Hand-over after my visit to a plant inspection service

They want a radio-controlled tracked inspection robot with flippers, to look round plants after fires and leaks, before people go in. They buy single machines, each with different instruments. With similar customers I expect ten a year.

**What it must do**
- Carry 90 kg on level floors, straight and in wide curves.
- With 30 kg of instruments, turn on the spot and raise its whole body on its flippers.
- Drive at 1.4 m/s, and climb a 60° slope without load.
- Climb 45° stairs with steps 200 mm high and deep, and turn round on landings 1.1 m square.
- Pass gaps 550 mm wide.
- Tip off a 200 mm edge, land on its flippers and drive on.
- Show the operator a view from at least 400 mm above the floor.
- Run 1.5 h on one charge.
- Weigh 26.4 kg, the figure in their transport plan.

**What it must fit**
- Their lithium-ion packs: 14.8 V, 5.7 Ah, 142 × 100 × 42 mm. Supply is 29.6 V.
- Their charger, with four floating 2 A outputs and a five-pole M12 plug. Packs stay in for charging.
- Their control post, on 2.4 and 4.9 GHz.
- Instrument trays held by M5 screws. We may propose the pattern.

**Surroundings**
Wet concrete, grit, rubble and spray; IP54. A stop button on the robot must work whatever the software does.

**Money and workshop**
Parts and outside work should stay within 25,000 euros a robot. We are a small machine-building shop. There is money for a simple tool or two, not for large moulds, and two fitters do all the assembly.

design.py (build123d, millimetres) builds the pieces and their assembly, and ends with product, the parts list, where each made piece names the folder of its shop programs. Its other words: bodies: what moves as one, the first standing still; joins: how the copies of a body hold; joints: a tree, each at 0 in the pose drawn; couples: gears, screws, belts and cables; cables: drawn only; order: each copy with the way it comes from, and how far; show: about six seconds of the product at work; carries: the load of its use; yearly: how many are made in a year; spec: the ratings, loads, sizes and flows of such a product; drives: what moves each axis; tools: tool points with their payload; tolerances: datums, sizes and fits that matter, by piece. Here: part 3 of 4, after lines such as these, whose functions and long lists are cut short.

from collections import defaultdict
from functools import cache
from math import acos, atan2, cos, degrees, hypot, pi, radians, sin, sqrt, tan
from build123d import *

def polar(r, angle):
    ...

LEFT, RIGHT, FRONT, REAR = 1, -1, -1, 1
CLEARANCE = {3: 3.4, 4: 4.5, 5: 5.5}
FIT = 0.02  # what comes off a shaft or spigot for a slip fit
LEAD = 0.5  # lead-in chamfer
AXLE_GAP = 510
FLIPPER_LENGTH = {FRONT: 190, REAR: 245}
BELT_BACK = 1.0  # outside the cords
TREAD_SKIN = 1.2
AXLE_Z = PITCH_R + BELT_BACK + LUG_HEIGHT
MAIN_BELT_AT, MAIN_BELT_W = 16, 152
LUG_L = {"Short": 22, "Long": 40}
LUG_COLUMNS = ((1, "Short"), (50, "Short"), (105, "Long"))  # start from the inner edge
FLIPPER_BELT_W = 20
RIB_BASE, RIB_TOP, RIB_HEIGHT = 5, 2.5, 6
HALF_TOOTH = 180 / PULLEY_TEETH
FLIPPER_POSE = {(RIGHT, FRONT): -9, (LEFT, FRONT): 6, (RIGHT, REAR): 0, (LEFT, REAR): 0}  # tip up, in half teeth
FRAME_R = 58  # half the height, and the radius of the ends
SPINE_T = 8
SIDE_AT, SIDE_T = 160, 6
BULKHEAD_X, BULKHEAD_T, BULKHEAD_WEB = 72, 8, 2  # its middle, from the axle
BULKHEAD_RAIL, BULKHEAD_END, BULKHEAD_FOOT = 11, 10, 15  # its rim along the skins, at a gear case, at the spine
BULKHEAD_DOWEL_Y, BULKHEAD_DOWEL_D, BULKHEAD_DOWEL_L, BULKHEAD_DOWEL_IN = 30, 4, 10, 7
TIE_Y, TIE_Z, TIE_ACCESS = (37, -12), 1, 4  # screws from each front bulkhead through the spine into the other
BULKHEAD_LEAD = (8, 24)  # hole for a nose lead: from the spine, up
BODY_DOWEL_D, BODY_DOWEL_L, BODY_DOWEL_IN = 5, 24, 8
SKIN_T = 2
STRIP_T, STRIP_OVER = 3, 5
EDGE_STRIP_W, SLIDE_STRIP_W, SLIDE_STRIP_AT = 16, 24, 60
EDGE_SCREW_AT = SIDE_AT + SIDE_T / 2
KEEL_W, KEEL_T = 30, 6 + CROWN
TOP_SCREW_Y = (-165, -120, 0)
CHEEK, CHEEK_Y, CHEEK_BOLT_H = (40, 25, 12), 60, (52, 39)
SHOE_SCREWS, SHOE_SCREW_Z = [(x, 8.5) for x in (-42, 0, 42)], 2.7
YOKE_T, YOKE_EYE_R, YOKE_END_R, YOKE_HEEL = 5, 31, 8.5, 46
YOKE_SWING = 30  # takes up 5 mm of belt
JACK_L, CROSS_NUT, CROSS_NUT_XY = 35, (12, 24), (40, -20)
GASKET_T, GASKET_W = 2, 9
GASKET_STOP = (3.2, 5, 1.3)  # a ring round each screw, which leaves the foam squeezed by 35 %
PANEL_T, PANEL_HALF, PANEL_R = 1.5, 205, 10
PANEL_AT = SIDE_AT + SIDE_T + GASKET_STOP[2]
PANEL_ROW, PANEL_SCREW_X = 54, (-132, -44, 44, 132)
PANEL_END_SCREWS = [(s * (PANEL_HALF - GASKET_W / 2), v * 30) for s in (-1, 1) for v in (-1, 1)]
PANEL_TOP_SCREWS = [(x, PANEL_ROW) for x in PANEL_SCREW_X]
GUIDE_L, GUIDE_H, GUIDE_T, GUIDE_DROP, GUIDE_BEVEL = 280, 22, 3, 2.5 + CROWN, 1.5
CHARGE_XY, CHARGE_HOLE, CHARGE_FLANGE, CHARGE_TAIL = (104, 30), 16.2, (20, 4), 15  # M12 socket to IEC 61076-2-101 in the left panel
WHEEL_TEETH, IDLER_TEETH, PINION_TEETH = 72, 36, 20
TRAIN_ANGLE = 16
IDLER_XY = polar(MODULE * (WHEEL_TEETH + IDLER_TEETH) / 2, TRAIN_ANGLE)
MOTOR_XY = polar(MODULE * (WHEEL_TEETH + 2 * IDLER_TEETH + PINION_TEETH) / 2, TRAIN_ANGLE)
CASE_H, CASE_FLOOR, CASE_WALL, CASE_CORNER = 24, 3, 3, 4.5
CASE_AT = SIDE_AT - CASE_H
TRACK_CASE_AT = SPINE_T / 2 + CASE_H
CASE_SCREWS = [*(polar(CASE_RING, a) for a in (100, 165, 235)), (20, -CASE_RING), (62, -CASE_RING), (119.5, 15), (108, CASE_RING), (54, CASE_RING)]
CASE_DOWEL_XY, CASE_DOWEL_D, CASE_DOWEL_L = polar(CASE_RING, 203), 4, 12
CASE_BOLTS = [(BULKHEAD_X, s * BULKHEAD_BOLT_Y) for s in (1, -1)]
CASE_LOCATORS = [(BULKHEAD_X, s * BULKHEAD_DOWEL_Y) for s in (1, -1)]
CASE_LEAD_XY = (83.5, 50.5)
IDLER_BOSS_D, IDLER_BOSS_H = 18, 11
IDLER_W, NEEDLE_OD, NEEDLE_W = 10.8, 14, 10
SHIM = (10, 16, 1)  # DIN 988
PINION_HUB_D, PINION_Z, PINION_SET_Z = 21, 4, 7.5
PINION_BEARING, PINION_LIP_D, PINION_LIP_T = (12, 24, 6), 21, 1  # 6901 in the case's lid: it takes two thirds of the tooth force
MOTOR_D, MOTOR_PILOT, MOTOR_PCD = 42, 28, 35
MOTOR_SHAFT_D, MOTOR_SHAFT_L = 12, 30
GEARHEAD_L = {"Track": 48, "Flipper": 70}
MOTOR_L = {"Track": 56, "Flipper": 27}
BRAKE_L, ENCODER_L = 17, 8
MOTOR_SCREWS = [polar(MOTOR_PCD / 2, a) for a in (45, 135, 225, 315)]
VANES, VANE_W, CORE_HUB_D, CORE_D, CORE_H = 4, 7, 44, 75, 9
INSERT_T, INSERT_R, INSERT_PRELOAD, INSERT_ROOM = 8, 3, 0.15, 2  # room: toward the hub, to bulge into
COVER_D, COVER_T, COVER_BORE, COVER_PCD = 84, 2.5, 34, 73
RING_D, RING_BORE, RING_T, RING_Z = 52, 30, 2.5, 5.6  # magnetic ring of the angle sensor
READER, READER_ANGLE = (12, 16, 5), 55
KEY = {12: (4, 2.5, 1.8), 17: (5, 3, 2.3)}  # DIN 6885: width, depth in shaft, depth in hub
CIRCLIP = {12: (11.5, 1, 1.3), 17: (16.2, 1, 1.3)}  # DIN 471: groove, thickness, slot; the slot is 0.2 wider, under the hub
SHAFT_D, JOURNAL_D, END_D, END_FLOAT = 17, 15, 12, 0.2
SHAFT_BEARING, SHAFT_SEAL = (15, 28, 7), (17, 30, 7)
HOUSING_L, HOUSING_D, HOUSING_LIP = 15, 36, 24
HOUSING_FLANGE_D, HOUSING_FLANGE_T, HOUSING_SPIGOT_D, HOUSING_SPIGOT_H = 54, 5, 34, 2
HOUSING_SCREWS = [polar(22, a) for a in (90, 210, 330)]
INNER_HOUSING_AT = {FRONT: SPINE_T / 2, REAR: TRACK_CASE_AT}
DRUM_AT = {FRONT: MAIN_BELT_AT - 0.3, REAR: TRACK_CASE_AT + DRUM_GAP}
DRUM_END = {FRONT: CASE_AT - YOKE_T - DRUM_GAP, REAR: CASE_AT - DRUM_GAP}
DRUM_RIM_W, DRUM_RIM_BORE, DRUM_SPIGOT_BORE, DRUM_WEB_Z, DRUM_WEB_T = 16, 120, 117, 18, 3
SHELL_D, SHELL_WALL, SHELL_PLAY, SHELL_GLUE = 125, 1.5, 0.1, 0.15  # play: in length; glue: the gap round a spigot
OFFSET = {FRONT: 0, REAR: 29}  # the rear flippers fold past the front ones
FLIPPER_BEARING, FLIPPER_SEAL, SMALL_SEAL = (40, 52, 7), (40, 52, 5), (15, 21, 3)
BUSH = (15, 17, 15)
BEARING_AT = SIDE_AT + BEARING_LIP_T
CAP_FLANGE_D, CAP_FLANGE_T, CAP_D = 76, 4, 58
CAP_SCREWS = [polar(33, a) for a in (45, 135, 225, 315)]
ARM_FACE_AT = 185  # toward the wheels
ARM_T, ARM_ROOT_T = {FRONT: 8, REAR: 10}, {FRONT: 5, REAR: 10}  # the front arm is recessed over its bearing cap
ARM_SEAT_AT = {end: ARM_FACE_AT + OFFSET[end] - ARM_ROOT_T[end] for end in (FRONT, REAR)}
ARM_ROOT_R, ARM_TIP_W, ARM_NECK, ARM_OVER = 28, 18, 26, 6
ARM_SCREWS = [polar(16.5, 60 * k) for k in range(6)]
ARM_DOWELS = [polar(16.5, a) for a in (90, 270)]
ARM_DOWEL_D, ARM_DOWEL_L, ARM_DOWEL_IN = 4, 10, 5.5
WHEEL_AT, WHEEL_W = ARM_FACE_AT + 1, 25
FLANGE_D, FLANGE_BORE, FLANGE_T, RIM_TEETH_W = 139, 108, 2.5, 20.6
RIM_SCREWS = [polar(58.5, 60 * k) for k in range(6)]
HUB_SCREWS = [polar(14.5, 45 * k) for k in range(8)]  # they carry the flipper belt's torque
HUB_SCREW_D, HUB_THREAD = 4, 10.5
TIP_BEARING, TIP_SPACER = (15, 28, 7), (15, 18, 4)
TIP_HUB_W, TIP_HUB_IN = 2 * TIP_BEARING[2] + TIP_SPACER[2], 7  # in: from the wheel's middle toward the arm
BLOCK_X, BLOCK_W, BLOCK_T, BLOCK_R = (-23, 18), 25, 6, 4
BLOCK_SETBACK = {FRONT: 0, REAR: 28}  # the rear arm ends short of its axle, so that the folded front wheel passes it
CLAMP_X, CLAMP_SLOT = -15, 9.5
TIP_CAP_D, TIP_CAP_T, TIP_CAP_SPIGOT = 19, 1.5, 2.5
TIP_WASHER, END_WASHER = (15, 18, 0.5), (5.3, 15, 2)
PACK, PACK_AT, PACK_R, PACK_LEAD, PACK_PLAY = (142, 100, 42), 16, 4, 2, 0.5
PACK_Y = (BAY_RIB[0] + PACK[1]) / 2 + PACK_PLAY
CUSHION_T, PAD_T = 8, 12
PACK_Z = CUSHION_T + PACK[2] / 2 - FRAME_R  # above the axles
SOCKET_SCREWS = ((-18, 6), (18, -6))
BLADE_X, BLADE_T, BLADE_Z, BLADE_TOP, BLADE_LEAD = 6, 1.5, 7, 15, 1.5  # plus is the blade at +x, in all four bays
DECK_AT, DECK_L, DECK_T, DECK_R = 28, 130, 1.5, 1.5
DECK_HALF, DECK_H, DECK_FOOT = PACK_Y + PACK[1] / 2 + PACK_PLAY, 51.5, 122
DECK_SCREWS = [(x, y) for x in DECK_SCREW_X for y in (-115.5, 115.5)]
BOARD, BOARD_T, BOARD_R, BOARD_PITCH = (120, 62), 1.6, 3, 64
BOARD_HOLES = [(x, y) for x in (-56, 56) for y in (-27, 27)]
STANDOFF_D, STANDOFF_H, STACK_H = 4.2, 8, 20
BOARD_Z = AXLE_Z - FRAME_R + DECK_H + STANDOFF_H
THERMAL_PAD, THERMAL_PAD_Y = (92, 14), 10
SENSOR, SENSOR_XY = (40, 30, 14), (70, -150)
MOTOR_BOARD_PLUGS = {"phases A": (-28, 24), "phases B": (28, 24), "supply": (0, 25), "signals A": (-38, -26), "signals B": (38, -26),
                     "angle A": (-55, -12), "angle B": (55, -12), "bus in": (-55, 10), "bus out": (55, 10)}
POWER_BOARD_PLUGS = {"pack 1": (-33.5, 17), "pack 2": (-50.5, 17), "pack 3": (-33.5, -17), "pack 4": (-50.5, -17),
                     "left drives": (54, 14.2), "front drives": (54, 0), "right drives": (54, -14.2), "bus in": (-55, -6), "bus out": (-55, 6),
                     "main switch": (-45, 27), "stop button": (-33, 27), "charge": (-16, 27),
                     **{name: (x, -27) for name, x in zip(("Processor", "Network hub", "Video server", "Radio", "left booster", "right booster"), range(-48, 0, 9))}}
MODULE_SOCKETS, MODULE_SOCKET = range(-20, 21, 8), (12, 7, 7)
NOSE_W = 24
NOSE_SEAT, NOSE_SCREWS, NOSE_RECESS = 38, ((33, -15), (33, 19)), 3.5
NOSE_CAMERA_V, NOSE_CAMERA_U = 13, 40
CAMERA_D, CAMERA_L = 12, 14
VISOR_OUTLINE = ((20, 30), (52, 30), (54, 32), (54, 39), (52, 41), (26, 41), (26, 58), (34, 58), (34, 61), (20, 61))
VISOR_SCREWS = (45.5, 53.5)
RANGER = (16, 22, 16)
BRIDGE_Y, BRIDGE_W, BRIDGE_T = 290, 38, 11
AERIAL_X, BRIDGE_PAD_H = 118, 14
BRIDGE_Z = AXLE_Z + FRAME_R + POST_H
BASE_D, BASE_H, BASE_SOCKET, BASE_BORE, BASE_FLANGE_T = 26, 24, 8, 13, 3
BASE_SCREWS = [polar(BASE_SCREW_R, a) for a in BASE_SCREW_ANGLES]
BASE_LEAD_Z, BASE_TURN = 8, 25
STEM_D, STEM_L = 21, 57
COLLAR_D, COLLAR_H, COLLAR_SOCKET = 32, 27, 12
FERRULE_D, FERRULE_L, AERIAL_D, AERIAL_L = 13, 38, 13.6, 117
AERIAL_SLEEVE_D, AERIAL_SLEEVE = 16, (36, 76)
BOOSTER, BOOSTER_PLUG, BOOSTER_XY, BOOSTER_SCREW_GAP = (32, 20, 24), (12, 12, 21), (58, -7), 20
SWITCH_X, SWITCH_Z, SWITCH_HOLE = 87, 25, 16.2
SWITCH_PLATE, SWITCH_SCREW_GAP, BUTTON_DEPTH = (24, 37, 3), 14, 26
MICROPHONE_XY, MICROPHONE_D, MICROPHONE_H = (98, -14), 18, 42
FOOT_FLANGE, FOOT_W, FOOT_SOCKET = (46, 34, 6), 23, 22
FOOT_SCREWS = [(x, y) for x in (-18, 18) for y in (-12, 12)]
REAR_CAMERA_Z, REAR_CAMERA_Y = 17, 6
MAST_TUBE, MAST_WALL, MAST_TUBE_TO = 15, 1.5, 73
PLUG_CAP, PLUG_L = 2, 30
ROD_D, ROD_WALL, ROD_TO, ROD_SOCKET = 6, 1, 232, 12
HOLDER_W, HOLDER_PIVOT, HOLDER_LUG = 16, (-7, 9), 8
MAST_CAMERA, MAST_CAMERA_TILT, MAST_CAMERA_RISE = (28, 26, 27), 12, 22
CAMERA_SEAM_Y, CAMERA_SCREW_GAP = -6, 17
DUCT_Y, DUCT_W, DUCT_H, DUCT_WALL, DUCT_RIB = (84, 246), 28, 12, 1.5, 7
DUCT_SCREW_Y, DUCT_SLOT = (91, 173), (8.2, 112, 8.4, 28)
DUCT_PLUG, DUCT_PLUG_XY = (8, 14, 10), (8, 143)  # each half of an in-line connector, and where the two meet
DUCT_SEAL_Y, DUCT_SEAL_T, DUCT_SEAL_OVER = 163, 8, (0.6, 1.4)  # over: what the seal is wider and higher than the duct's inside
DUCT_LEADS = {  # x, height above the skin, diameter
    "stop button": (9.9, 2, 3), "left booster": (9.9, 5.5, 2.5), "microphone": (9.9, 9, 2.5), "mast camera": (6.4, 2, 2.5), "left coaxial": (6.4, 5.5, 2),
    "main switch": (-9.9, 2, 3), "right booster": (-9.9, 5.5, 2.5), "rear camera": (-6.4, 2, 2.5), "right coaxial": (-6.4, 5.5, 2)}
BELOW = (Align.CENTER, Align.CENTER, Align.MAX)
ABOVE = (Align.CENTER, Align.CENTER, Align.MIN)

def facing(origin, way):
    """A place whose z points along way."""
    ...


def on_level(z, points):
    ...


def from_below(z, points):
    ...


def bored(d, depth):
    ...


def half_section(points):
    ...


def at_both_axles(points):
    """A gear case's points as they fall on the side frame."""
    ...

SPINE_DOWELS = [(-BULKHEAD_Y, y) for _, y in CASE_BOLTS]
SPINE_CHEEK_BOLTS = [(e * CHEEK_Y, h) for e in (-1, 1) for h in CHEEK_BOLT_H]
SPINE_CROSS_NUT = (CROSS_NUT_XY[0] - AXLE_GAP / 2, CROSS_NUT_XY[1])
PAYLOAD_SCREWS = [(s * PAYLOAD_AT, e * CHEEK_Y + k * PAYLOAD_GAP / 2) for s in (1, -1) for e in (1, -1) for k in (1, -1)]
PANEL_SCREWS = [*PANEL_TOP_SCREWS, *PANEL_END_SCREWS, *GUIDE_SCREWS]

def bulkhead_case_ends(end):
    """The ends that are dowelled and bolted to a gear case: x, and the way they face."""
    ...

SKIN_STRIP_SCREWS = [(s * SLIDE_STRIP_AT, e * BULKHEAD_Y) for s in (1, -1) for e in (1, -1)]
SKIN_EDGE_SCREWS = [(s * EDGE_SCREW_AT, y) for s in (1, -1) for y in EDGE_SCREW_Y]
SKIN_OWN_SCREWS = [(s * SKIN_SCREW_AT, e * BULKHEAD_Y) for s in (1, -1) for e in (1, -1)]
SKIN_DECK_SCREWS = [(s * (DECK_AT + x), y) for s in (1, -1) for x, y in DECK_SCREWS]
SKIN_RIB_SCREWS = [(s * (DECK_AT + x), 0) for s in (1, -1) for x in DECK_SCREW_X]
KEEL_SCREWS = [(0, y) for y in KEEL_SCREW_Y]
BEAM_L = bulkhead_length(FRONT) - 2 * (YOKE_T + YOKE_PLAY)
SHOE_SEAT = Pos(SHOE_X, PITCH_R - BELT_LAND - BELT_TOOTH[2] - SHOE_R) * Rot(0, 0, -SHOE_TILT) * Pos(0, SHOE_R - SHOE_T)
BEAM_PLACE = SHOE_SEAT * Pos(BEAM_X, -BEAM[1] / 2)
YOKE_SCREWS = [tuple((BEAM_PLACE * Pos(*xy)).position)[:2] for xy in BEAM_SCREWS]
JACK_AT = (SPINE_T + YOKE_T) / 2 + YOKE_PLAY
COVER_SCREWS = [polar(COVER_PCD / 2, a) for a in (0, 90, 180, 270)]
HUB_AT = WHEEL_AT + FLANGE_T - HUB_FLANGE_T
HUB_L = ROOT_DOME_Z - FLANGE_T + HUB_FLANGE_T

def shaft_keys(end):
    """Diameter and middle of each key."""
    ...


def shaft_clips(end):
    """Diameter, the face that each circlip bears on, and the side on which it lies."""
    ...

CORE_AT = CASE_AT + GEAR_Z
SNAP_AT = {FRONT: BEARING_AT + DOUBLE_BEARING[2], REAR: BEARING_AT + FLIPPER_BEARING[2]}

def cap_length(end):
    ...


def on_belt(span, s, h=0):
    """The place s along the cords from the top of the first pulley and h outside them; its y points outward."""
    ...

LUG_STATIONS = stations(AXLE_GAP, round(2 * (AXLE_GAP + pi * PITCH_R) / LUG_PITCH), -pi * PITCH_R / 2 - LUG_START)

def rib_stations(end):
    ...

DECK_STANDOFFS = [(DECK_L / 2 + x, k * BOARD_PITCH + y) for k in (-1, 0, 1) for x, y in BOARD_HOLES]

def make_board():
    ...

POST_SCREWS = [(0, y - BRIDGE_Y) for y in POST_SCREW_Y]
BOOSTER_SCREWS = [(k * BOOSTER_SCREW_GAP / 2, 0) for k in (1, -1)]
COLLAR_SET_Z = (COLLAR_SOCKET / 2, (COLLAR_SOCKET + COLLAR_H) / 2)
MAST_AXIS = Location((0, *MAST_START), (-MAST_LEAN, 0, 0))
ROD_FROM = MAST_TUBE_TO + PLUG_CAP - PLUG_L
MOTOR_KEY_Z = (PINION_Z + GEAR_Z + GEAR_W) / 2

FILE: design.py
def make_module():
    """A bought board with its shield can and sockets."""
    with BuildPart() as module:
        add(make_board())
        with Locations((0, 0, BOARD_T)):
            Box(70, 28, 6, align=ABOVE)
            with Locations(*(((MODULE_SOCKET[0] - BOARD[0]) / 2, y) for y in MODULE_SOCKETS)):
                Box(*MODULE_SOCKET, align=ABOVE)
    return module.part


def make_bullet_camera():
    with BuildPart() as camera:
        Cylinder(CAMERA_D / 2, CAMERA_L, align=ABOVE)
        with Locations((0, 0, CAMERA_L + 3)):
            Sphere(5, mode=Mode.SUBTRACT)
    return camera.part


def make_ranger():
    """x points forward from its back, z up."""
    deep, wide, high = RANGER
    with BuildPart() as sensor:
        Box(deep, wide, high, align=(Align.MIN, Align.CENTER, Align.MIN))
        with Locations(facing((deep, 0, high / 2), (1, 0, 0))):
            bored(10, 2)
    return sensor.part


def make_mast_camera():
    """Turns about x at the origin, and looks along -y."""
    with BuildPart() as camera:
        with Locations((0, 0, MAST_CAMERA_RISE)):
            Box(*MAST_CAMERA)
        fillet(camera.edges(), 4)
        with BuildSketch(Plane.XZ.offset(-CAMERA_SEAM_Y)):
            Rectangle(MAST_CAMERA[0] + 1, 4 * MAST_CAMERA_RISE)
            with Locations((0, MAST_CAMERA_RISE)):
                RectangleRounded(MAST_CAMERA[0] - 1, MAST_CAMERA[2] - 1, 3.5, mode=Mode.SUBTRACT)
        extrude(amount=0.5, mode=Mode.SUBTRACT)
        with Locations(Plane.XZ.offset(MAST_CAMERA[1] / 2).location * Pos(0, MAST_CAMERA_RISE)):
            with GridLocations(CAMERA_SCREW_GAP, CAMERA_SCREW_GAP, 2, 2):
                Cylinder(1.5, 2)
        with BuildSketch(Plane.YZ):
            Circle(5)
            Rectangle(10, MAST_CAMERA_RISE, align=(Align.CENTER, Align.MIN))
            Circle(CLEARANCE[3] / 2, mode=Mode.SUBTRACT)
        extrude(amount=HOLDER_LUG / 2, both=True)
        with Locations(facing((0, -MAST_CAMERA[1] / 2 - 6, MAST_CAMERA_RISE), (0, -1, 0))):
            Cylinder(9, 7, align=BELOW)
            bored(13, 2)
    return camera.part


def make_aerial_sheath():
    r, sleeve, (low, high) = AERIAL_D / 2, AERIAL_SLEEVE_D / 2, AERIAL_SLEEVE
    seam = [(sleeve, low - LEAD), (sleeve - LEAD, low), (sleeve, low + LEAD)]
    with BuildPart() as sheath:
        revolve(half_section([(0, 0), (r, 0), *seam, (sleeve, high), (r, high + 6), (r, AERIAL_L), (0, AERIAL_L)]), Axis.Z)
        fillet(sheath.edges().sort_by(Axis.Z)[-1], AERIAL_D / 2 - 1)
    return sheath.part


def make_microphone():
    with BuildPart() as microphone:
        Cylinder(2, BRIDGE_T - 2, align=BELOW)
        Cylinder(3, MICROPHONE_H, align=ABOVE)
        with Locations((0, 0, MICROPHONE_H)):
            Sphere(MICROPHONE_D / 2)
    return microphone.part


def make_button_body():
    """16 mm panel button: the collar seats on z = 0."""
    with BuildPart() as body:
        Cylinder(10, 5, align=ABOVE)
        Cylinder(8, 10, align=BELOW)
        with Locations((0, 0, -10)):
            Cylinder(7, BUTTON_DEPTH - 10, align=BELOW)
        with Locations((0, 0, 5)):
            bored(10.1, 12)
    return body.part


def make_button_head(d, rise):
    with BuildPart() as head:
        with Locations((0, 0, rise)):
            Cylinder(d / 2, rise - 9, align=BELOW)
            fillet(head.edges().sort_by(Axis.Z)[-1], min(d / 5, rise - 10))
            Cylinder(5, rise + 3, align=BELOW)
    return head.part


# ---------------------------------------------------------------- layout: where each copy sits, and how it gets there

PLACES, BODIES = defaultdict(list), defaultdict(list, frame=[])
JOINS, JOINTS, COUPLES, DRIVES, ORDER = [], [], [], [], []
SIDES, ENDS = {LEFT: "left", RIGHT: "right"}, {FRONT: "front", REAR: "rear"}
SCREW_KINDS = {"Cap screw": "ISO4762", "Button screw": "ISO7380", "Sunk screw": "ISO10642", "Set screw": "ISO4026", "End screw": "ISO7380", "Hex screw": "ISO4017"}
SCREWS = {}
OVER = Rot(180, 0, 0)
UP, DOWN = (0, 0, 1), (0, 0, -1)


def level(z):
    return Pos(0, 0, z)


def turned(angle):
    return Rot(0, 0, angle)


def corner(side, end):
    """On an axle, in the middle plane: x toward the other axle, z outward."""
    return Plane((0, end * AXLE_GAP / 2, AXLE_Z), x_dir=(0, -end, 0), z_dir=(side, 0, 0)).location


def flipper_turn(side, end):
    return 180 + side * end * FLIPPER_POSE[side, end] * HALF_TOOTH


def stance():
    """Places are given with the body level."""
    crest = BELT_BACK + TREAD_SKIN + RIB_HEIGHT
    ribs = [[(corner(RIGHT, end) * turned(flipper_turn(RIGHT, end)) * on_belt(FLIPPER_LENGTH[end], s, crest) * Pos(k * RIB_TOP / 2, 0)).position
             for s in rib_stations(end) for k in (1, -1)] for end in ENDS]
    tilt = 0
    for _ in range(4):
        front, rear = (min(row, key=lambda p: p.Z * cos(tilt) - p.Y * sin(tilt)) for row in ribs)
        tilt = atan2(rear.Z - front.Z, rear.Y - front.Y)
    return level(front.Y * sin(tilt) - front.Z * cos(tilt)) * Rot(-degrees(tilt), 0, 0)


STANCE = stance()


def point(place):
    return [round(v, 4) for v in (STANCE * place).position]


def heading(place, way=UP):
    return [round(v, 6) + 0 for v in (STANCE * place * Pos(*way)).position - (STANCE * place).position]


def put(piece, *places, body="frame"):
    """Sets copies of a piece, and gives their names."""
    names = [f"{piece}-{len(PLACES[piece]) + k + 1}" for k in range(len(places))]
    PLACES[piece] += places
    BODIES[body] += names
    return names


def join(how, copies, others):
    JOINS.extend([copy, others[0], how] for copy in copies)
    return copies


def first(copies):
    return {"put": copies}


def step(copies, place, travel, way=UP):
    """They come from this way, in the axes of place."""
    return {"put": copies, "from": heading(place, way), "travel": travel}


def group(name, steps):
    ORDER.append({"group": name, "steps": steps})
    return ["@" + name]


def screws(kind, d, length, frame, places, body="frame"):
    """Screws that point the same way, as one step."""
    # Each takes medium thread locker, which is not listed
    name = f"{kind} M{d}x{length}"
    SCREWS[name] = (SCREW_KINDS[kind], d, length)
    places = [frame * (p if isinstance(p, Location) else Pos(*p)) for p in places]
    return step(put(name, *places, body=body), places[0], length + 2)


def bearing(name, place, inner, outer, on_shaft="press"):
    """inner, outer: the body of each ring and the copy that it sits on; an inner ring that a screw clamps has no join."""
    ring = put(name + " inner ring", place, body=inner[0])
    if on_shaft:
        join(on_shaft, ring, inner[1])
    return ring + join("press", put(name + " outer ring", place, body=outer[0]), outer[1])


def grommet(piece, wall, place):
    return step(join("press", put(piece, place), wall), place, 10)


def hinge(name, on, place, axis=(-1, 0, 0)):
    JOINTS.append({"name": name, "type": "hinge", "on": on, "moves": name, "at": point(place), "axis": list(axis)})


def flank(side, at):
    """Between the axles: y up, z outward."""
    return Plane((side * at, 0, AXLE_Z), x_dir=(0, side, 0), z_dir=(side, 0, 0)).location


def case_place(kind, side, end):
    return corner(side, end) * (level(CASE_AT) if kind == "Flipper" else level(TRACK_CASE_AT) * OVER)


def track(side, end):
    return f"{SIDES[side]} track" if end == REAR else f"{SIDES[side]} front drum"


def flipper(side, end):
    return f"{ENDS[end]} {SIDES[side]} flipper"


def key_seat(d, z):
    return Plane((d / 2 - KEY[d][1], 0, z), x_dir=UP, z_dir=(1, 0, 0)).location


def meshed(angle, teeth, other_teeth):
    """Turn of the next gear along the train."""
    return TRAIN_ANGLE + 180 + (180 + (TRAIN_ANGLE - angle) * teeth) / other_teeth


SPINE = flank(LEFT, 0)
SPINE_PLATE = put("Spine", SPINE)
SHAFTS = {(side, end): put(f"{ENDS[end].title()} shaft", corner(side, end), body=track(side, end)) for side in SIDES for end in ENDS}
FLIPPER_SHAFTS = {(side, end): put(f"{ENDS[end].title()} flipper shaft", corner(side, end) * turned(flipper_turn(side, end)), body=flipper(side, end))
                  for side in SIDES for end in ENDS}


def shaft_housing(name, place, side, end, *more):
    """The housing with its bearing, its seal and what more is pressed in on the bench, and the steps that screw it on."""
    housing = put("Shaft housing", place)
    fit = "glue" if abs(place.position.X) > TRACK_CASE_AT + 1 else "press"
    unit = group(name, [first(housing),
                        step(bearing("Shaft bearing", place, (track(side, end), SHAFTS[side, end]), ("frame", housing), fit), place, HOUSING_L + 1),
                        step(join("press", put("Shaft seal", place * level(HOUSING_L - SHAFT_SEAL[2])), housing), place, 10), *more])
    return [step(unit, place, 10), screws("Cap screw", 4, 10, place, on_level(HOUSING_FLANGE_T, HOUSING_SCREWS))]


RATINGS = {"Track": {"rated": 10.5, "peak": 24, "speed": 1370, "brake": True}, "Flipper": {"rated": 45, "peak": 70, "speed": 50, "brake": True}}


def gear_case(kind, side, end, joint, wheel, wheel_turn, axis, lid):
    """The steps that fill a gear case: housing, gear motor, pinion and idler; and the step that sets the pinion's bearing in the lid."""
    place = case_place(kind, side, end)
    idler_turn = meshed(wheel_turn, WHEEL_TEETH, IDLER_TEETH)
    on_pin, on_motor = place * Pos(*IDLER_XY), place * Pos(*MOTOR_XY)
    idler_body, pinion_body = joint + " idler", joint + " pinion"
    on_shaft = on_motor * turned(meshed(idler_turn, IDLER_TEETH, PINION_TEETH))

    motor = [copy for part in ("gearhead", "motor", "brake", "encoder") for copy in put(f"{kind} {part}", on_motor)]
    shaft = put(f"{kind} gearhead shaft", on_shaft, body=pinion_body)
    key = join("press", put("Key 4x4", on_shaft * key_seat(MOTOR_SHAFT_D, MOTOR_KEY_Z), body=pinion_body), shaft)
    pinion = put("Pinion", on_shaft, body=pinion_body)
    motor_unit = group(joint + " motor", [first(motor + shaft), step(key, on_shaft, 5, (1, 0, 0)), step(pinion, on_shaft, 25),
                                          screws("Set screw", 4, 5, on_shaft, [facing((0, MOTOR_SHAFT_D / 2 + 5, PINION_SET_Z), (0, 1, 0))], pinion_body)])

    idler_z = IDLER_BOSS_H + SHIM[2] + 0.1
    idler = put("Idler", on_pin * level(idler_z) * turned(idler_turn), body=idler_body)
    needles = join("press", put("Needle bearing", on_pin * level(idler_z + (IDLER_W - NEEDLE_W) / 2), body=idler_body), idler)
    idler_unit = group(joint + " idler gear", [first(idler), step(needles, place, 12)])

    case = put("Gear case", place)
    steps = [first(case), *shaft_housing(joint + " housing", place * OVER, side, end),
             step(join("press", put("Idler pin", on_pin) + put("Case dowel", place * Pos(*CASE_DOWEL_XY, CASE_H - CASE_DOWEL_L + 4)), case), place, CASE_H + 2),
             grommet("Short cable bush" if kind == "Flipper" else "Blanking plug", case, place * Pos(*CASE_LEAD_XY) * OVER),
             step(motor_unit, place, CASE_H + 2, DOWN), screws("Cap screw", 4, 10, on_motor, on_level(CASE_FLOOR, MOTOR_SCREWS)),
             step(put("Idler shim", on_pin * level(IDLER_BOSS_H)), place, 22), step(idler_unit, place, 22),
             step(put("Idler shim", on_pin * level(CASE_H - SHIM[2])), place, 10)]

    hinge(idler_body, "frame", on_pin * level(idler_z + IDLER_W / 2), axis)
    hinge(pinion_body, "frame", on_motor, axis)
    COUPLES.append({"follows": idler_body, "drive": joint, "ratio": -WHEEL_TEETH / IDLER_TEETH, "between": idler + wheel})
    COUPLES.append({"follows": pinion_body, "drive": idler_body, "ratio": -IDLER_TEETH / PINION_TEETH, "between": pinion + idler})
    DRIVES.append({"joint": joint, "by": motor[1:2] + shaft, **RATINGS[kind]})
    support = bearing("Pinion bearing", on_motor * level(CASE_H + PINION_LIP_T), (pinion_body, shaft), ("frame", lid), "glue")
    return case, steps, step(support, SPINE if kind == "Track" else place, SPINE_T)


def case_screws(place):
    return screws("Sunk screw", 3, 30, place, from_below(0, CASE_SCREWS))


def shaft_key(side, end, number):
    d, z = shaft_keys(end)[number]
    key = put("Key 4x4" if d == END_D else "Key 5x5", corner(side, end) * key_seat(d, z), body=track(side, end))
    return step(join("press", key, SHAFTS[side, end]), corner(side, end), 4, (1, 0, 0))


def shaft_clip(side, end, number, way=UP):
    d, face, lies = shaft_clips(end)[number]
    clip = put(f"Circlip {d}", corner(side, end) * level(face - CIRCLIP[d][1] * (lies < 0)), body=track(side, end))
    return step(join("snap", clip, SHAFTS[side, end]), corner(side, end), 240 if way == UP else 5, way)


def bulkhead_place(side, end):
    return corner(side, end) * Plane((BULKHEAD_X, 0, INNER_HOUSING_AT[end]), x_dir=UP, z_dir=(1, 0, 0)).location


def bulkhead_unit(side, end):
    """A bulkhead with the dowels that locate the gear cases on it."""
    place = bulkhead_place(side, end)
    wall = put(f"{ENDS[end].title()} bulkhead", place)
    steps = [first(wall)]
    for x, way in bulkhead_case_ends(end):
        dowels = put("Bulkhead dowel", *(place * facing((x - way * BULKHEAD_DOWEL_IN, y, 0), (way, 0, 0)) for _, y in CASE_LOCATORS))
        steps.append(step(join("press", dowels, wall), place, BULKHEAD_DOWEL_L, (way, 0, 0)))
    if end == FRONT:
        steps += [grommet(piece, wall, place * Pos(BULKHEAD_LEAD[0], s * BULKHEAD_LEAD[1], BULKHEAD_T / 2)) for piece, s in (("Bulkhead bush", -side), ("Blanking plug", side))]
    return group(f"{ENDS[end]} {SIDES[side]} bulkhead", steps)


def track_drive(side):
    """The rear shaft with its gear, in a case that takes the rear bulkhead and then goes onto the spine."""
    place, name = case_place("Track", side, REAR), track(side, REAR)
    hinge(name, "frame", corner(side, REAR) * level(TRACK_CASE_AT + SHAFT_BEARING[2] / 2))
    gear = put("Track gear", place, body=name)
    case, steps, support = gear_case("Track", side, REAR, name, gear, 0, (-1, 0, 0), SPINE_PLATE)
    unit = group(name + " case", [*steps, step(SHAFTS[side, REAR], place, 45, DOWN), shaft_key(side, REAR, 3), step(gear, place, 25), shaft_clip(side, REAR, 2, DOWN),
                                  step(bulkhead_unit(side, REAR), place, 10, DOWN), screws("Button screw", 4, 35, place, on_level(CASE_H, CASE_BOLTS))])
    return support, [step(unit, place, 30, DOWN), case_screws(place)]


DRUM_WHEELS = {}


def drum(side, end):
    """Glued up on its own shaft, which centres both wheels, and whose keys bring their teeth into line."""
    place, body = corner(side, end), track(side, end)
    inner = put("Guide wheel" if end == FRONT else "Drum wheel", place * level(DRUM_AT[end]), body=body)
    outer = put("Drum wheel", place * level(DRUM_END[end]) * OVER, body=body)
    shell = put(f"{ENDS[end].title()} drum shell", place * level(DRUM_AT[end] + DRUM_RIM_W + SHELL_PLAY / 2), body=body)
    join("glue", inner + outer, shell)
    DRUM_WHEELS[side, end] = inner + outer
    return [shaft_clip(side, end, 0), shaft_key(side, end, 0), shaft_key(side, end, 1), *(step(part, place, 240) for part in (inner, shell, outer)), shaft_clip(side, end, 1)]


def tensioner(side):
    """The steps before the front drum, and those after it."""
    axle, outward = corner(LEFT, FRONT), corner(side, FRONT)
    middle = axle * level(side * (SPINE_T / 2 + CASE_AT) / 2)
    shoe = middle * SHOE_SEAT * Plane(origin=(0, 0, 0), x_dir=UP, z_dir=(0, 1, 0)).location

    def arm(way):
        place = middle * level(way * (BEAM_L + YOKE_T) / 2)
        return [step(put("Yoke arm", place), middle, 90, (0, 0, way)), screws("Sunk screw", 3, 12, place, [facing((*xy, way * YOKE_T / 2), (0, 0, way)) for xy in YOKE_SCREWS])]

    yoke = group(f"{SIDES[side]} yoke", [first(put("Yoke beam", middle * BEAM_PLACE)), step(put("Tension shoe", shoe), shoe, 5),
                                         screws("Sunk screw", 3, 12, shoe, on_level(SHOE_SCREW_Z, SHOE_SCREWS)), *arm(-side)])
    lean = radians(YOKE_SWING / 2)
    tip = 2.5 - 2.5 / cos(lean) - CROSS_NUT_XY[0] * tan(lean)
    jack = axle * facing((CROSS_NUT_XY[0], tip - JACK_L, side * JACK_AT), (0, -1, 0))
    return step(yoke, outward, 210), [*arm(side), step(put("Jack screw", jack), jack, JACK_L)]

def flipper_joint(side, end, frame):
    """The steps that mount a flipper shaft, its absorber and its drive on the side frame."""
    name, fixed, axis = flipper(side, end), corner(side, end), (end, 0, 0)
    place, arm = fixed * turned(flipper_turn(side, end)), ARM_SEAT_AT[end]
    hinge(name, "frame", fixed * level(BEARING_AT + FLIPPER_BEARING[2] / 2), axis)
    tube = FLIPPER_SHAFTS[side, end]
    gear = put("Flipper gear", place * level(CASE_AT), body=name)
    cover = place * level(CORE_AT) * OVER
    inserts = [place * level(CORE_AT + CORE_H / 2) * turned(360 * k / VANES) * face * level(-INSERT_T / 2) for k in range(VANES) for face in (Pos(), OVER)]
    tube_unit = group(name + " shaft", [
        first(tube),
        step(join("press", put("Bush", place * level(CASE_AT + RING_Z + 1), body=name), tube), place, 20, DOWN),
        step(join("press", put("Bush", place * level(arm - BUSH[2] - 1), body=name), tube), place, 22),
        step(join("press", put("Small seal", place * level(arm), body=name), tube), place, 5),
        step(join("press", put("Arm dowel", *(place * Pos(*xy, arm - ARM_DOWEL_IN) for xy in ARM_DOWELS), body=name), tube), place, 12),
        step(gear, place, 70),
        step(put("Absorber insert", *inserts, body=name), place, 16, DOWN),
        step(put("Absorber cover", cover, body=name), cover, 10),
        screws("Sunk screw", 3, 12, cover, on_level(COVER_T, COVER_SCREWS), name),
        step(join("glue", put("Angle ring", place * level(CASE_AT + RING_Z), body=name), tube), place, 5, DOWN)])

    on_frame = fixed * level(SIDE_AT + SIDE_T)
    cap = put(f"{ENDS[end].title()} bearing cap", on_frame)
    seal_z = cap_length(end) - FLIPPER_SEAL[2]
    second = [step(bearing("Flipper bearing", on_frame * level(seal_z - FLIPPER_BEARING[2] - 1), (name, tube), ("frame", cap), "glue"), fixed, 16)] if end == REAR else []
    cap_unit = group(name + " cap", [first(cap), *second, step(join("press", put("Flipper seal", on_frame * level(seal_z)), cap), fixed, 7)])

    case, steps, support = gear_case("Flipper", side, end, name, gear, flipper_turn(side, end), axis, frame)
    reader = put("Angle reader", fixed * turned(READER_ANGLE) * Pos(RING_D / 2 + 1.5 + READER[0] / 2, 0, CASE_AT + CASE_FLOOR))
    case_unit = group(name + " case", [*steps, step(join("glue", reader, case), fixed, CASE_H)])
    return [step(bearing("Double bearing" if end == FRONT else "Flipper bearing", fixed * level(BEARING_AT), (name, tube), ("frame", frame)), fixed, 8), support,
            step(tube_unit, fixed, 60, DOWN),
            step(join("snap", put("Snap ring", place * level(SNAP_AT[end]), body=name), tube), fixed, 52),
            step(cap_unit, fixed, 55), screws("Cap screw", 4, 10, on_frame, on_level(CAP_FLANGE_T, CAP_SCREWS)),
            step(case_unit, fixed, 32, DOWN), case_screws(fixed * level(CASE_AT))]


def inner_half(side):
    """Front shaft, drums, belt tensioner and front bulkhead."""
    front = corner(side, FRONT)
    hinge(track(side, FRONT), "frame", front * level(SPINE_T / 2 + SHAFT_BEARING[2] / 2))
    yoke, closing = tensioner(side)
    return [*shaft_housing(f"{SIDES[side]} nose housing", front * level(SPINE_T / 2), side, FRONT, step(SHAFTS[side, FRONT], front, 20)),
            step(bulkhead_unit(side, FRONT), front, 12), yoke, *drum(side, FRONT), *closing, *drum(side, REAR)]


def tie_screws(side):
    """Laid into the bulkhead's pocket, and driven with a long key through the holes in its outer end."""
    place = bulkhead_place(side, FRONT)
    ties = screws("Cap screw", 3, 30, place, [facing((BULKHEAD_FOOT, y, TIE_Z), (1, 0, 0)) for y in TIE_Y])
    return {"put": ties["put"], "path": [heading(place, (ties["travel"], 0, 0)), heading(place, (0, 0, 30)), heading(place, (CASE_AT, 0, 0))]}


def side_unit(side):
    """The side frame with both flipper drives."""
    outward = flank(side, SIDE_AT)
    frame = put("Side frame", outward)
    unit = group(f"{SIDES[side]} side", [first(frame), *flipper_joint(side, FRONT, frame), *flipper_joint(side, REAR, frame)])
    return [step(unit, outward, 150), screws("Sunk screw", 4, 40, outward, on_level(SIDE_T, at_both_axles(CASE_BOLTS)))]


def chassis():
    supports, cases = zip(*(track_drive(side) for side in SIDES))
    return [*supports, *cases[0], *cases[1], *inner_half(LEFT), *inner_half(RIGHT), *map(tie_screws, SIDES), *side_unit(LEFT), *side_unit(RIGHT)]


NOSE = Plane((0, -AXLE_GAP / 2, AXLE_Z), x_dir=(0, -1, 0), z_dir=(-1, 0, 0)).location
FORWARD = (1, 0, 0)


def pack_place(side, end, at):
    return flank(side, at) * Pos(side * end * PACK_Y, PACK_Z)


def spine_fittings():
    nose, visor = put("Nose", NOSE), put("Visor", NOSE)
    camera = put("Bullet camera", NOSE * facing((NOSE_CAMERA_U + 5, NOSE_CAMERA_V, 0), FORWARD))
    ranger = put("Distance sensor", NOSE * Pos(VISOR_OUTLINE[5][0] + 2.5, VISOR_OUTLINE[5][1]) * Rot(-90, 0, 0))
    steps = [first(SPINE_PLATE), step(join("press", put("Body dowel", *(SPINE * Pos(*xy, -BODY_DOWEL_L / 2) for xy in SPINE_DOWELS)), SPINE_PLATE), SPINE, 20),
             step(join("press", put("Cross nut", SPINE * Pos(*SPINE_CROSS_NUT)), SPINE_PLATE), SPINE, 20),
             *(step(put("Payload cheek", *(flank(side, SPINE_T / 2) * Pos(end * CHEEK_Y, 0) for end in ENDS)), flank(side, 0), 5) for side in SIDES),
             screws("Cap screw", 5, 40, SPINE, on_level(SPINE_T / 2 + CHEEK[2], SPINE_CHEEK_BOLTS)),
             step(put("Nut M5", *(SPINE * p for p in from_below(-SPINE_T / 2 - CHEEK[2], SPINE_CHEEK_BOLTS))), SPINE, 10, DOWN),
             step(nose, NOSE, 15, FORWARD), step(put("Nut M3", *(NOSE * p for p in from_below(NOSE_RECESS - NOSE_W / 2, NOSE_SCREWS))), NOSE, 6, DOWN),
             screws("Cap screw", 3, 20, NOSE, on_level(NOSE_W / 2 - NOSE_RECESS, NOSE_SCREWS)),
             step(join("glue", camera, nose), NOSE, 25, FORWARD),
             step(visor, NOSE, 25, FORWARD), screws("Button screw", 3, 12, NOSE, [facing((VISOR_OUTLINE[5][0], v, 0), FORWARD) for v in VISOR_SCREWS]),
             step(join("glue", ranger, visor), NOSE, 30, FORWARD)]
    for side in SIDES:
        places = [pack_place(side, end, SPINE_T / 2) for end in ENDS]
        steps += [*(step(put("Battery socket", place) + put("Socket blade", *(place * Pos(s * BLADE_X, 0) for s in (1, -1))), place, 20) for place in places),
                  screws("Button screw", 3, 8, Pos(), [place * Pos(*xy, 4) for place in places for xy in SOCKET_SCREWS])]
    return steps


TOP = level(AXLE_Z + FRAME_R)
BOTTOM = level(AXLE_Z - FRAME_R) * Rot(0, 180, 0)
STACKS = {(LEFT, -1): ["Motor board"], (LEFT, 0): ["Power board"], (LEFT, 1): ["Motor board"],
          (RIGHT, -1): ["Processor", "Network hub"], (RIGHT, 0): ["Video server", "Radio"], (RIGHT, 1): ["Motor board"]}


def board_place(side, row, storey=0):
    """x points outward on both sides."""
    return Pos(side * (DECK_AT + DECK_L / 2), row * BOARD_PITCH, BOARD_Z + storey * (BOARD_T + STACK_H)) * turned(90 - 90 * side)


def deck_unit(side):
    place = Pos(side * DECK_AT, 0, AXLE_Z - FRAME_R) * turned(90 - 90 * side)
    deck = put("Deck", place)
    steps = [first(deck), step(join("press", put("Clinch nut", *(place * Pos(*xy, DECK_T) for xy in DECK_SCREWS)), deck), place, 4),
             step(join("press", put("Standoff", *(place * Pos(*xy, DECK_H) for xy in DECK_STANDOFFS)), deck), place, 10, DOWN)]
    for row in (-1, 0, 1):
        for storey, board in enumerate(STACKS[side, row]):
            on_deck = board_place(side, row, storey)
            if board == "Motor board":
                steps.append(step(join("glue", put("Thermal pad", on_deck * Pos(0, THERMAL_PAD_Y, DECK_T - STANDOFF_H)), deck), place, 12))
            if storey:
                steps.append(step(put("Board spacer", *(on_deck * Pos(*xy, -STACK_H) for xy in BOARD_HOLES)), place, 12))
            steps.append(step(put(board, on_deck), place, 40))
        steps.append(screws("Button screw", 3, 6, on_deck, on_level(BOARD_T, BOARD_HOLES)))
    return group(f"{SIDES[side]} deck", steps)


def skin_fastening(place):
    """Slide strips, and the screws that hold them and the skin."""
    on_skin = place * level(SKIN_T)
    edge, slide = ("Crowned edge strip", "Crowned slide strip") if place is BOTTOM else ("Edge strip", "Slide strip")
    strips = put(edge, *(on_skin * turned(a) * Pos(EDGE_SCREW_AT, 0) for a in (0, 180))) + put(slide, *(on_skin * Pos(s * SLIDE_STRIP_AT, 0) for s in SIDES))
    return [screws("Button screw", 3, 8, on_skin, SKIN_OWN_SCREWS), step(strips, place, 10),
            screws("Sunk screw", 3, 12, on_skin, on_level(STRIP_T, SKIN_STRIP_SCREWS + SKIN_EDGE_SCREWS))]


def skins():
    # Skins, duct, bulkheads, gear cases, housings and caps are bedded in liquid gasket, which is not listed
    skin, inside = put("Bottom skin", BOTTOM), level(AXLE_Z - FRAME_R)
    cushions = put("Bay cushion", *(inside * Pos(s * (DECK_AT + DECK_L / 2), e * PACK_Y) for s in SIDES for e in ENDS))
    ribs = put("Bay rib", *(inside * turned(90 - 90 * s) * Pos(DECK_AT, 0) for s in SIDES))
    floor = group("floor", [first(skin), step(join("glue", cushions + put("Attitude sensor", inside * Pos(*SENSOR_XY)), skin), inside, 15),
                            step(ribs, inside, 15), screws("Button screw", 3, 8, BOTTOM, on_level(SKIN_T, SKIN_RIB_SCREWS)),
                            *(step(deck_unit(side), inside, 15) for side in SIDES), screws("Button screw", 3, 6, BOTTOM, on_level(SKIN_T, SKIN_DECK_SCREWS))])
    under = BOTTOM * level(SKIN_T)
    return [step(floor, BOTTOM, 120), *skin_fastening(BOTTOM),
            step(put("Keel", under), BOTTOM, 12), screws("Sunk screw", 3, 16, under, on_level(KEEL_T, KEEL_SCREWS)),
            step(put("Top skin", TOP), TOP, 20), *skin_fastening(TOP), screws("Button screw", 3, 8, TOP, [(0, y, SKIN_T) for y in TOP_SCREW_Y]),
            screws("Button screw", 5, 10, TOP, on_level(SKIN_T, PAYLOAD_SCREWS))]


def close_duct():
    """The body's leads come up through the skin's slots with their two sockets; the bridge's leads are plugged on, and seal and duct go over them."""
    on_top = TOP * level(SKIN_T)
    steps = []
    for side in SIDES:
        socket, plug = (put(name, on_top * Pos(side * DUCT_PLUG_XY[0], DUCT_PLUG_XY[1] + k * DUCT_PLUG[1] / 2)) for name, k in (("Duct socket", -1), ("Duct plug", 1)))
        steps.append(step(join("glue", socket, ["Top skin-1"]) + plug, TOP, 15))
    seal = put("Duct seal", on_top * Pos(0, DUCT_SEAL_Y + DUCT_SEAL_T / 2) * Rot(90, 0, 0))
    return [*steps, step(seal, TOP, 15), step(put("Cable duct", on_top), TOP, 15), screws("Button screw", 3, 20, on_top, [(0, y, DUCT_H) for y in DUCT_SCREW_Y])]


BRIDGE = Pos(0, BRIDGE_Y, BRIDGE_Z)
FOOT = BRIDGE * level(BRIDGE_T)
MAST = FOOT * MAST_AXIS
HOLDER = Pos((MAST * level(ROD_TO)).position)
AFT = (0, 1, 0)


def base_place(side):
    """x points to the booster."""
    return BRIDGE * Pos(side * AERIAL_X, 0, BRIDGE_PAD_H) * turned(90 + side * (90 + BASE_TURN))


def booster_plug_place(side):
    return FOOT * Pos(side * (BOOSTER_XY[0] + (BOOSTER[0] + BOOSTER_PLUG[0]) / 2), BOOSTER_XY[1] + (BOOSTER_PLUG[1] - BOOSTER[1]) / 2)


def switch_place(side):
    return BRIDGE * Plane((side * SWITCH_X, BRIDGE_W / 2, 0), x_dir=(-1, 0, 0), z_dir=AFT).location


def bridge_end(side):
    """Aerial, booster and button."""
    place = base_place(side)
    top = BRIDGE * Pos(side * AERIAL_X, 0, BRIDGE_PAD_H + BASE_H - BASE_SOCKET + STEM_L)
    base, collar = put("Aerial base", place), top * level(-COLLAR_SOCKET)
    booster = FOOT * Pos(side * BOOSTER_XY[0], BOOSTER_XY[1])
    plate = switch_place(side)
    button, name = plate * Pos(0, SWITCH_Z, SWITCH_PLATE[2]), "Stop button" if side == LEFT else "Main switch"
    switch = group(name.lower(), [first(put("Switch plate", plate)), step(put(name, button) + put(name + " head", button), plate, 30),
                                  step(put("Button nut", button * level(-SWITCH_PLATE[2] - 2.5)), plate, 26, DOWN)])
    return [step(base, place, 5), screws("Button screw", 3, 8, place, on_level(BASE_FLANGE_T, BASE_SCREWS)),
            grommet("Long cable bush", base, place * facing((BASE_D / 2, 0, BASE_LEAD_Z), (1, 0, 0))),
            step(put("Booster", booster) + put("Booster lid", booster * level(BOOSTER[2] - 6)) + put("Booster plug", booster_plug_place(side)), place, 5),
            screws("Sunk screw", 3, 16, booster, from_below(-BRIDGE_T, BOOSTER_SCREWS)),
            step(join("glue", put("Aerial stem", top * level(-STEM_L)), base), place, 12), step(put("Aerial collar", collar), place, 15),
            step(put("Aerial ferrule", top) + put("Aerial", top * level(FERRULE_L)), place, 18),
            *(screws("Set screw", 4, length, collar, [facing((0, r + length, z), AFT)])
              for length, r, z in zip((5, 8), (STEM_D / 2 - FIT, FERRULE_D / 2), COLLAR_SET_Z)),
            step(switch, plate, 30), screws("Button screw", 3, 8, plate, [(k * SWITCH_SCREW_GAP / 2, BRIDGE_T / 2, SWITCH_PLATE[2]) for k in (1, -1)])]


def bridge_and_mast():
    bridge = group("bridge", [first(put("Bridge", BRIDGE)), *bridge_end(LEFT), *bridge_end(RIGHT), step(put("Microphone", FOOT * Pos(*MICROPHONE_XY)), FOOT, 12)])
    foot = put("Mast foot", FOOT)
    tube = join("glue", put("Mast tube", MAST), foot)
    plug = join("glue", put("Mast plug", MAST * level(MAST_TUBE_TO)), tube)
    rod = join("glue", put("Mast rod", MAST * level(ROD_FROM)), plug)
    holder = join("glue", put("Camera holder", HOLDER), rod)
    pivot = HOLDER * facing((0, *HOLDER_PIVOT), (1, 0, 0))
    camera = join("clamp", put("Mast camera", HOLDER * Pos(0, *HOLDER_PIVOT) * Rot(MAST_CAMERA_TILT, 0, 0)), holder)
    rear_camera = join("glue", put("Bullet camera", FOOT * facing((0, REAR_CAMERA_Y + 5, REAR_CAMERA_Z), AFT)), foot)
    mast = group("mast", [first(foot), step(rear_camera, FOOT, 12, AFT), step(tube, MAST, 25), step(plug, MAST, PLUG_L + 2), step(rod, MAST, PLUG_L + 2), step(holder, MAST, 16),
                          step(camera, HOLDER, 15), screws("Cap screw", 3, 20, pivot, [(0, 0, HOLDER_W / 2)]),
                          step(put("Nut M3", pivot * level(-HOLDER_W / 2) * OVER), pivot, 6, DOWN)])
    return [step(put("Bridge post", Pos(0, BRIDGE_Y, 0) * TOP), TOP, 20), step(bridge, TOP, 10), screws("Sunk screw", 5, 45, FOOT, POST_SCREWS),
            step(mast, TOP, 10), screws("Button screw", 3, 12, FOOT, on_level(FOOT_FLANGE[2], FOOT_SCREWS))]




def flipper_belt(name, size, place):
    belt = put(f"{size} belt", place, body=name)
    tread = join("glue", put(f"{size} tread", place, body=name), belt)
    return belt, group(name + " belt", [first(belt), step(tread, place, FLIPPER_BELT_W + 5)])


def main_belt(side):
    outward, rows = corner(side, FRONT), defaultdict(list)
    # y points up on both sides, since the lower run is bowed
    place = outward * (level(MAIN_BELT_AT) if side == LEFT else level(MAIN_BELT_AT + MAIN_BELT_W) * OVER)
    belt = put("Main belt", place)
    for s in LUG_STATIONS:
        row = place * on_belt(AXLE_GAP, s, BELT_BACK)
        for start, kind in LUG_COLUMNS:
            z = start if side == LEFT else MAIN_BELT_W - start - LUG_L[kind]
            rows[tuple(heading(row, AFT))] += join("glue", put(f"{kind} lug", row * level(z)), belt)
    COUPLES.extend({"follows": track(side, FRONT), "drive": track(side, REAR), "between": list(wheels), "belt": belt[0]}
                   for wheels in zip(DRUM_WHEELS[side, FRONT], DRUM_WHEELS[side, REAR]))
    unit = group(track(side, REAR) + " belt", [first(belt), *({"put": lugs, "from": list(way), "travel": 3} for way, lugs in rows.items())])
    return step(unit, outward, 230)


CHARGE_SOCKET = flank(LEFT, PANEL_AT + PANEL_T) * Pos(*CHARGE_XY)


def batteries_and_panel(side):
    outward = flank(side, PANEL_AT)
    panel = put("Charging panel" if side == LEFT else "Side panel", outward)
    pad = join("glue", put("Battery pad", outward * Pos(0, PACK_Z, -PAD_T)), panel)
    gasket = join("glue", put("Panel gasket", outward * level(-GASKET_T)), panel)
    stops = join("glue", put("Gasket stop", *(outward * Pos(*xy, -GASKET_STOP[2]) for xy in PANEL_SCREWS)), panel)
    steps = [first(panel), step(pad + gasket, outward, 5, DOWN), step(stops, outward, 5, DOWN)]
    if side == LEFT:
        steps += [step(put("Charge socket", CHARGE_SOCKET), outward, 20), step(put("Charge socket nut", CHARGE_SOCKET * level(-PANEL_T) * OVER), outward, 20, DOWN),
                  step(put("Charge cap", CHARGE_SOCKET * level(CHARGE_FLANGE[1])), outward, 10)]
    guide = outward * Pos(0, -PANEL_ROW, PANEL_T)
    packs = [pack_place(side, end, PACK_AT) for end in ENDS]
    return [*(step(put("Battery", place) + put("Battery strap", place), outward, 160) for place in packs),
            step(group(f"{SIDES[side]} panel", steps), outward, 20), screws("Button screw", 3, 8, outward, on_level(PANEL_T, PANEL_TOP_SCREWS)),
            screws("Hex screw", 3, 8, outward, on_level(PANEL_T, PANEL_END_SCREWS)),  # a flat spanner reaches them behind the pulleys
            step(put("Belt guide", guide), outward, 10), screws("Sunk screw", 3, 10, guide, [(x, 0, GUIDE_T) for x in PANEL_SCREW_X])]


def end_screw(place, body):
    return [step(put("End washer", place, body=body), place, 8), screws("End screw", 5, 10, place, [(0, 0, END_WASHER[2])], body)]


def flipper_arm(side, end):
    """Arm, tensioner, root pulley, tip wheel and belt."""
    name, shaft, size = flipper(side, end), track(side, end), ENDS[end].title()
    fixed = corner(side, end) * level(OFFSET[end])
    place = fixed * turned(flipper_turn(side, end))
    on_arm = place * level(ARM_FACE_AT)
    tip, tip_body = on_arm * Pos(FLIPPER_LENGTH[end], 0), name + " tip"

    block = put("Tip block" if end == FRONT else "Rear tip block", tip, body=name)
    axle = join("press", put("Tip axle", tip, body=name), block)
    block_unit = group(name + " tensioner", [first(block), step(axle, tip, 30, DOWN)])
    thick, arm_end = ARM_T[end], tip * Pos(-BLOCK_SETBACK[end], 0)
    arm_unit = group(name + " arm", [first(put(f"{size} arm", on_arm * level(-thick), body=name)), step(block_unit, tip, 16),
                                     screws("Button screw", 5, thick + BLOCK_T, arm_end, from_below(-thick, [(CLAMP_X, 0)]), name),
                                     screws("Set screw", 3, 12, arm_end, [facing((ARM_OVER + 12, 0, -thick / 2), (1, 0, 0))], name)])

    pulley, hub = fixed * level(WHEEL_AT) * turned(90 * (FLIPPER_POSE[side, end] % 2)), fixed * level(HUB_AT)
    rim, flange = put("Root rim", pulley, body=shaft), pulley * level(FLANGE_T) * OVER
    root_unit = group(name + " root pulley", [
        first(put("Root wheel", pulley, body=shaft)), step(put("Root hub", hub, body=shaft), hub, 22, DOWN), screws("Sunk screw", HUB_SCREW_D, 12, hub, from_below(0, HUB_SCREWS), shaft),
        step(rim, pulley, 25)])

    seat = tip * level(BLOCK_T + TIP_WASHER[2])
    middle = seat * level(TIP_HUB_IN)
    wheel = put("Tip wheel", middle, body=tip_body)
    inboard, outboard = (bearing("Tip bearing", seat * level(z), (name, axle), (tip_body, wheel), None) for z in (0, TIP_HUB_W - TIP_BEARING[2]))
    tip_unit = group(name + " tip wheel", [first(wheel), step(inboard, tip, 14, DOWN), step(put("Tip spacer", seat * level(TIP_BEARING[2]), body=name), tip, 15), step(outboard, tip, 14)])
    hinge(tip_body, name, middle)

    belt, belt_group = flipper_belt(name, size, place * level(WHEEL_AT + FLANGE_T + (RIM_TEETH_W - FLIPPER_BELT_W) / 2))
    COUPLES.append({"follows": tip_body, "drive": shaft, "between": wheel + rim, "belt": belt[0]})
    # The endless belt is looped round both wheels off the robot, and the three go on together
    running_gear = group(name + " running gear", [
        first(tip_unit), {"put": belt_group, "in_place": "wound"}, step(root_unit, place, 30),
        step(put("Root flange", flange, body=shaft), flange, 5), screws("Sunk screw", 3, 8, flange, on_level(FLANGE_T, RIM_SCREWS), shaft)])
    shield = [step(join("glue", put("Dirt shield", on_arm * level(-thick) * OVER, body=name), FLIPPER_SHAFTS[side, end]), place, 45)] if end == REAR else []
    return [*shield, step(arm_unit, place, 40), screws("Sunk screw", 4, 12 if end == FRONT else 20, on_arm, ARM_SCREWS, name), shaft_key(side, end, 2),
            step(put("Tip shim", tip * level(BLOCK_T), body=name), tip, 20), step(running_gear, place, 35), *end_screw(hub * level(HUB_L), shaft),
            step(put("Tip cap", seat * level(TIP_HUB_W), body=name), tip, 8), screws("Sunk screw", 5, 12, seat, [(0, 0, TIP_HUB_W + TIP_CAP_T)], name)]


STEPS = [*spine_fittings(), *chassis(), *skins(), *map(main_belt, SIDES), *batteries_and_panel(LEFT), *batteries_and_panel(RIGHT), *bridge_and_mast(), *close_duct(),
         *(one for end in ENDS for side in SIDES for one in flipper_arm(side, end))]


# A point is (x, y, height above the axles). No lead crosses a joint: all motors and sensors are fixed to the body.
# The leads of mast and bridge are threaded first; their crimped contacts then click into the two duct plugs.
# Each lead ends in the keyed plug of its socket, and the CAN bus in a 120 ohm plug on the right board; these plugs and cable ties are not drawn

CABLES = []
PLUG_H = 3.5  # a lead ends inside its socket
DECK_TOP = BRIDGE_Z + BRIDGE_T - AXLE_Z
BOARD_AT = {"front": (LEFT, -1), "power": (LEFT, 0), "left": (LEFT, 1), "right": (RIGHT, 1)}
MODULE_AT = {name: (side, row, storey) for (side, row), stack in STACKS.items() for storey, name in enumerate(stack)}


def spot(place, *at):
    x, y, z = (place * Pos(*at)).position
    return x, y, z - AXLE_Z


def lead(d, colour, *corners):
    """A cable along these corners, each rounded to more than three of its diameters."""
    corners = [Vector(x, y, h + AXLE_Z) for x, y, h in corners]
    ways = [(b - a).normalized() for a, b in zip(corners, corners[1:])]
    through = [(corners[0], ways[0])]
    for at, before, after in zip(corners[1:], ways, ways[1:]):
        reach = max(3.2 * d * tan(radians(before.get_angle(after)) / 2), 0.5)
        through += [(at - before * reach, before), (at + after * reach, after)]
    through.append((corners[-1], ways[-1]))
    CABLES.append({"d": d, "finish": colour + " plastic", "through": [["frame", point(Pos(at)), heading(Pos(), way)] for at, way in through]})


def plug(board, name, lane):
    """From a plug on one of the made boards up to a height."""
    plugs = POWER_BOARD_PLUGS if board == "power" else MOTOR_BOARD_PLUGS
    x, y, h = spot(board_place(*BOARD_AT[board]), *plugs[name], BOARD_T + PLUG_H)
    return [(x, y, h), (x, y, lane)]


def socket(module, number, x):
    """From a socket of a bought board toward the spine."""
    start = spot(board_place(*MODULE_AT[module]), -BOARD[0] / 2, MODULE_SOCKETS[number], BOARD_T + MODULE_SOCKET[2] / 2)
    return [start, (x, *start[1:])]


def climb(route, lane):
    return [*route, (*route[-1][:2], lane)]


def link(d, colour, start, end, *via):
    lead(d, colour, *start, *via, *end[::-1])


def motor_lead(kind, side, end, part, aisle, lane):
    """From a motor (1) or its encoder (3) into the aisle beside the decks, and up if the motor lies low."""
    lengths = (GEARHEAD_L[kind], MOTOR_L[kind], BRAKE_L, ENCODER_L)
    x, y, h = spot(case_place(kind, side, end), MOTOR_XY[0] + MOTOR_D / 2 - part, MOTOR_XY[1], -sum(lengths[:part]) - lengths[part] / 2)
    route = [(x, y, h), (x, end * aisle, h)]
    return climb(route, lane) if h < 0 else route


def reader_lead(side, end, aisle):
    """Across the gear case's floor, through its hole and past the motor."""
    x, y = CASE_LEAD_XY
    start, out = (polar(RING_D / 2 + 1.5 + READER[0] + k, READER_ANGLE) for k in (0, 7))
    low, high = CASE_FLOOR + READER[2] / 2, CASE_FLOOR + 6
    corners = [(*start, low), (*out, low), (69, 38, high), (x, y, high), (x, y, -12), (x + 10, y + 2, -20), (AXLE_GAP / 2 - aisle, y + 2, -20)]
    return [spot(case_place("Flipper", side, end), *at) for at in corners]


def from_bridge(name, colour, *corners):
    """A lead from the bridge, down behind the duct's mouth and along the duct to its plug."""
    x, above, d = DUCT_LEADS[name]
    h, (y, high) = FRAME_R + SKIN_T + above, corners[-1]
    lead(d, colour, *corners[:-1], (x, DUCT_Y[1] + y, high), (x, DUCT_Y[1] + y, h), (x, DUCT_PLUG_XY[1] + DUCT_PLUG[1], h))


def from_duct(name, colour, drop, end, *via):
    """The same lead on from the duct's socket, down through the slot at y = drop."""
    x, above, d = DUCT_LEADS[name]
    h = FRAME_R + SKIN_T + above
    link(d, colour, [(x, DUCT_PLUG_XY[1] - DUCT_PLUG[1], h), (x, drop, h), (x, drop, end[-1][2])], end, *((*xy, end[-1][2]) for xy in via))


def nose_lead(side, start, *corners):
    """Round the shaft housing inside the guide wheel, between its flange and the yoke, and through the bulkhead."""
    x, h = side * (SPINE_T / 2 + BULKHEAD_LEAD[0]), BULKHEAD_LEAD[1]
    return [start, *corners, (side * 18, -240, 32), (x, -212, h), (x, -150, h)]


LANE = {  # the height at which each lead crosses the boards
    "pack 1": 21, "pack 2": 27, "pack 3": 19, "pack 4": 19, "front drives": 26, "right drives": 33, "left drives": 35, "Processor": 33, "Video server": 34,
    "front phases B": 38, "front signals B": 17, "front angle B": 14, "front phases A": 25, "front signals A": 18, "front angle A": 17, "left phases B": 25,
    "left signals B": 17, "left phases A": 26, "left signals A": 18, "right phases B": 27, "right signals B": 18, "right angle A": 14, "right phases A": 27,
    "right signals A": 16, "left angle A": 21, "bus 1": 31, "bus 2": 17, "bus 3": 17, "bus 4": 17, "stop button": 37, "left booster": 49, "main switch": 20,
    "right booster": 28, "left coaxial": 41, "right coaxial": 50, "Radio": 42}
CROSSING = {  # the y at which it passes a window of the spine
    "pack 3": 21, "pack 4": -18, "right drives": 24, "Processor": -34, "Network hub": -85, "bus 1": -87, "bus 4": 82, "front phases A": -88,
    "front signals A": -112, "front angle A": -88, "main switch": 108, "right booster": 104, "left coaxial": 104, "Radio": -16}


def window(name, lane):
    return [(0, CROSSING[name], lane)] if name in CROSSING else []
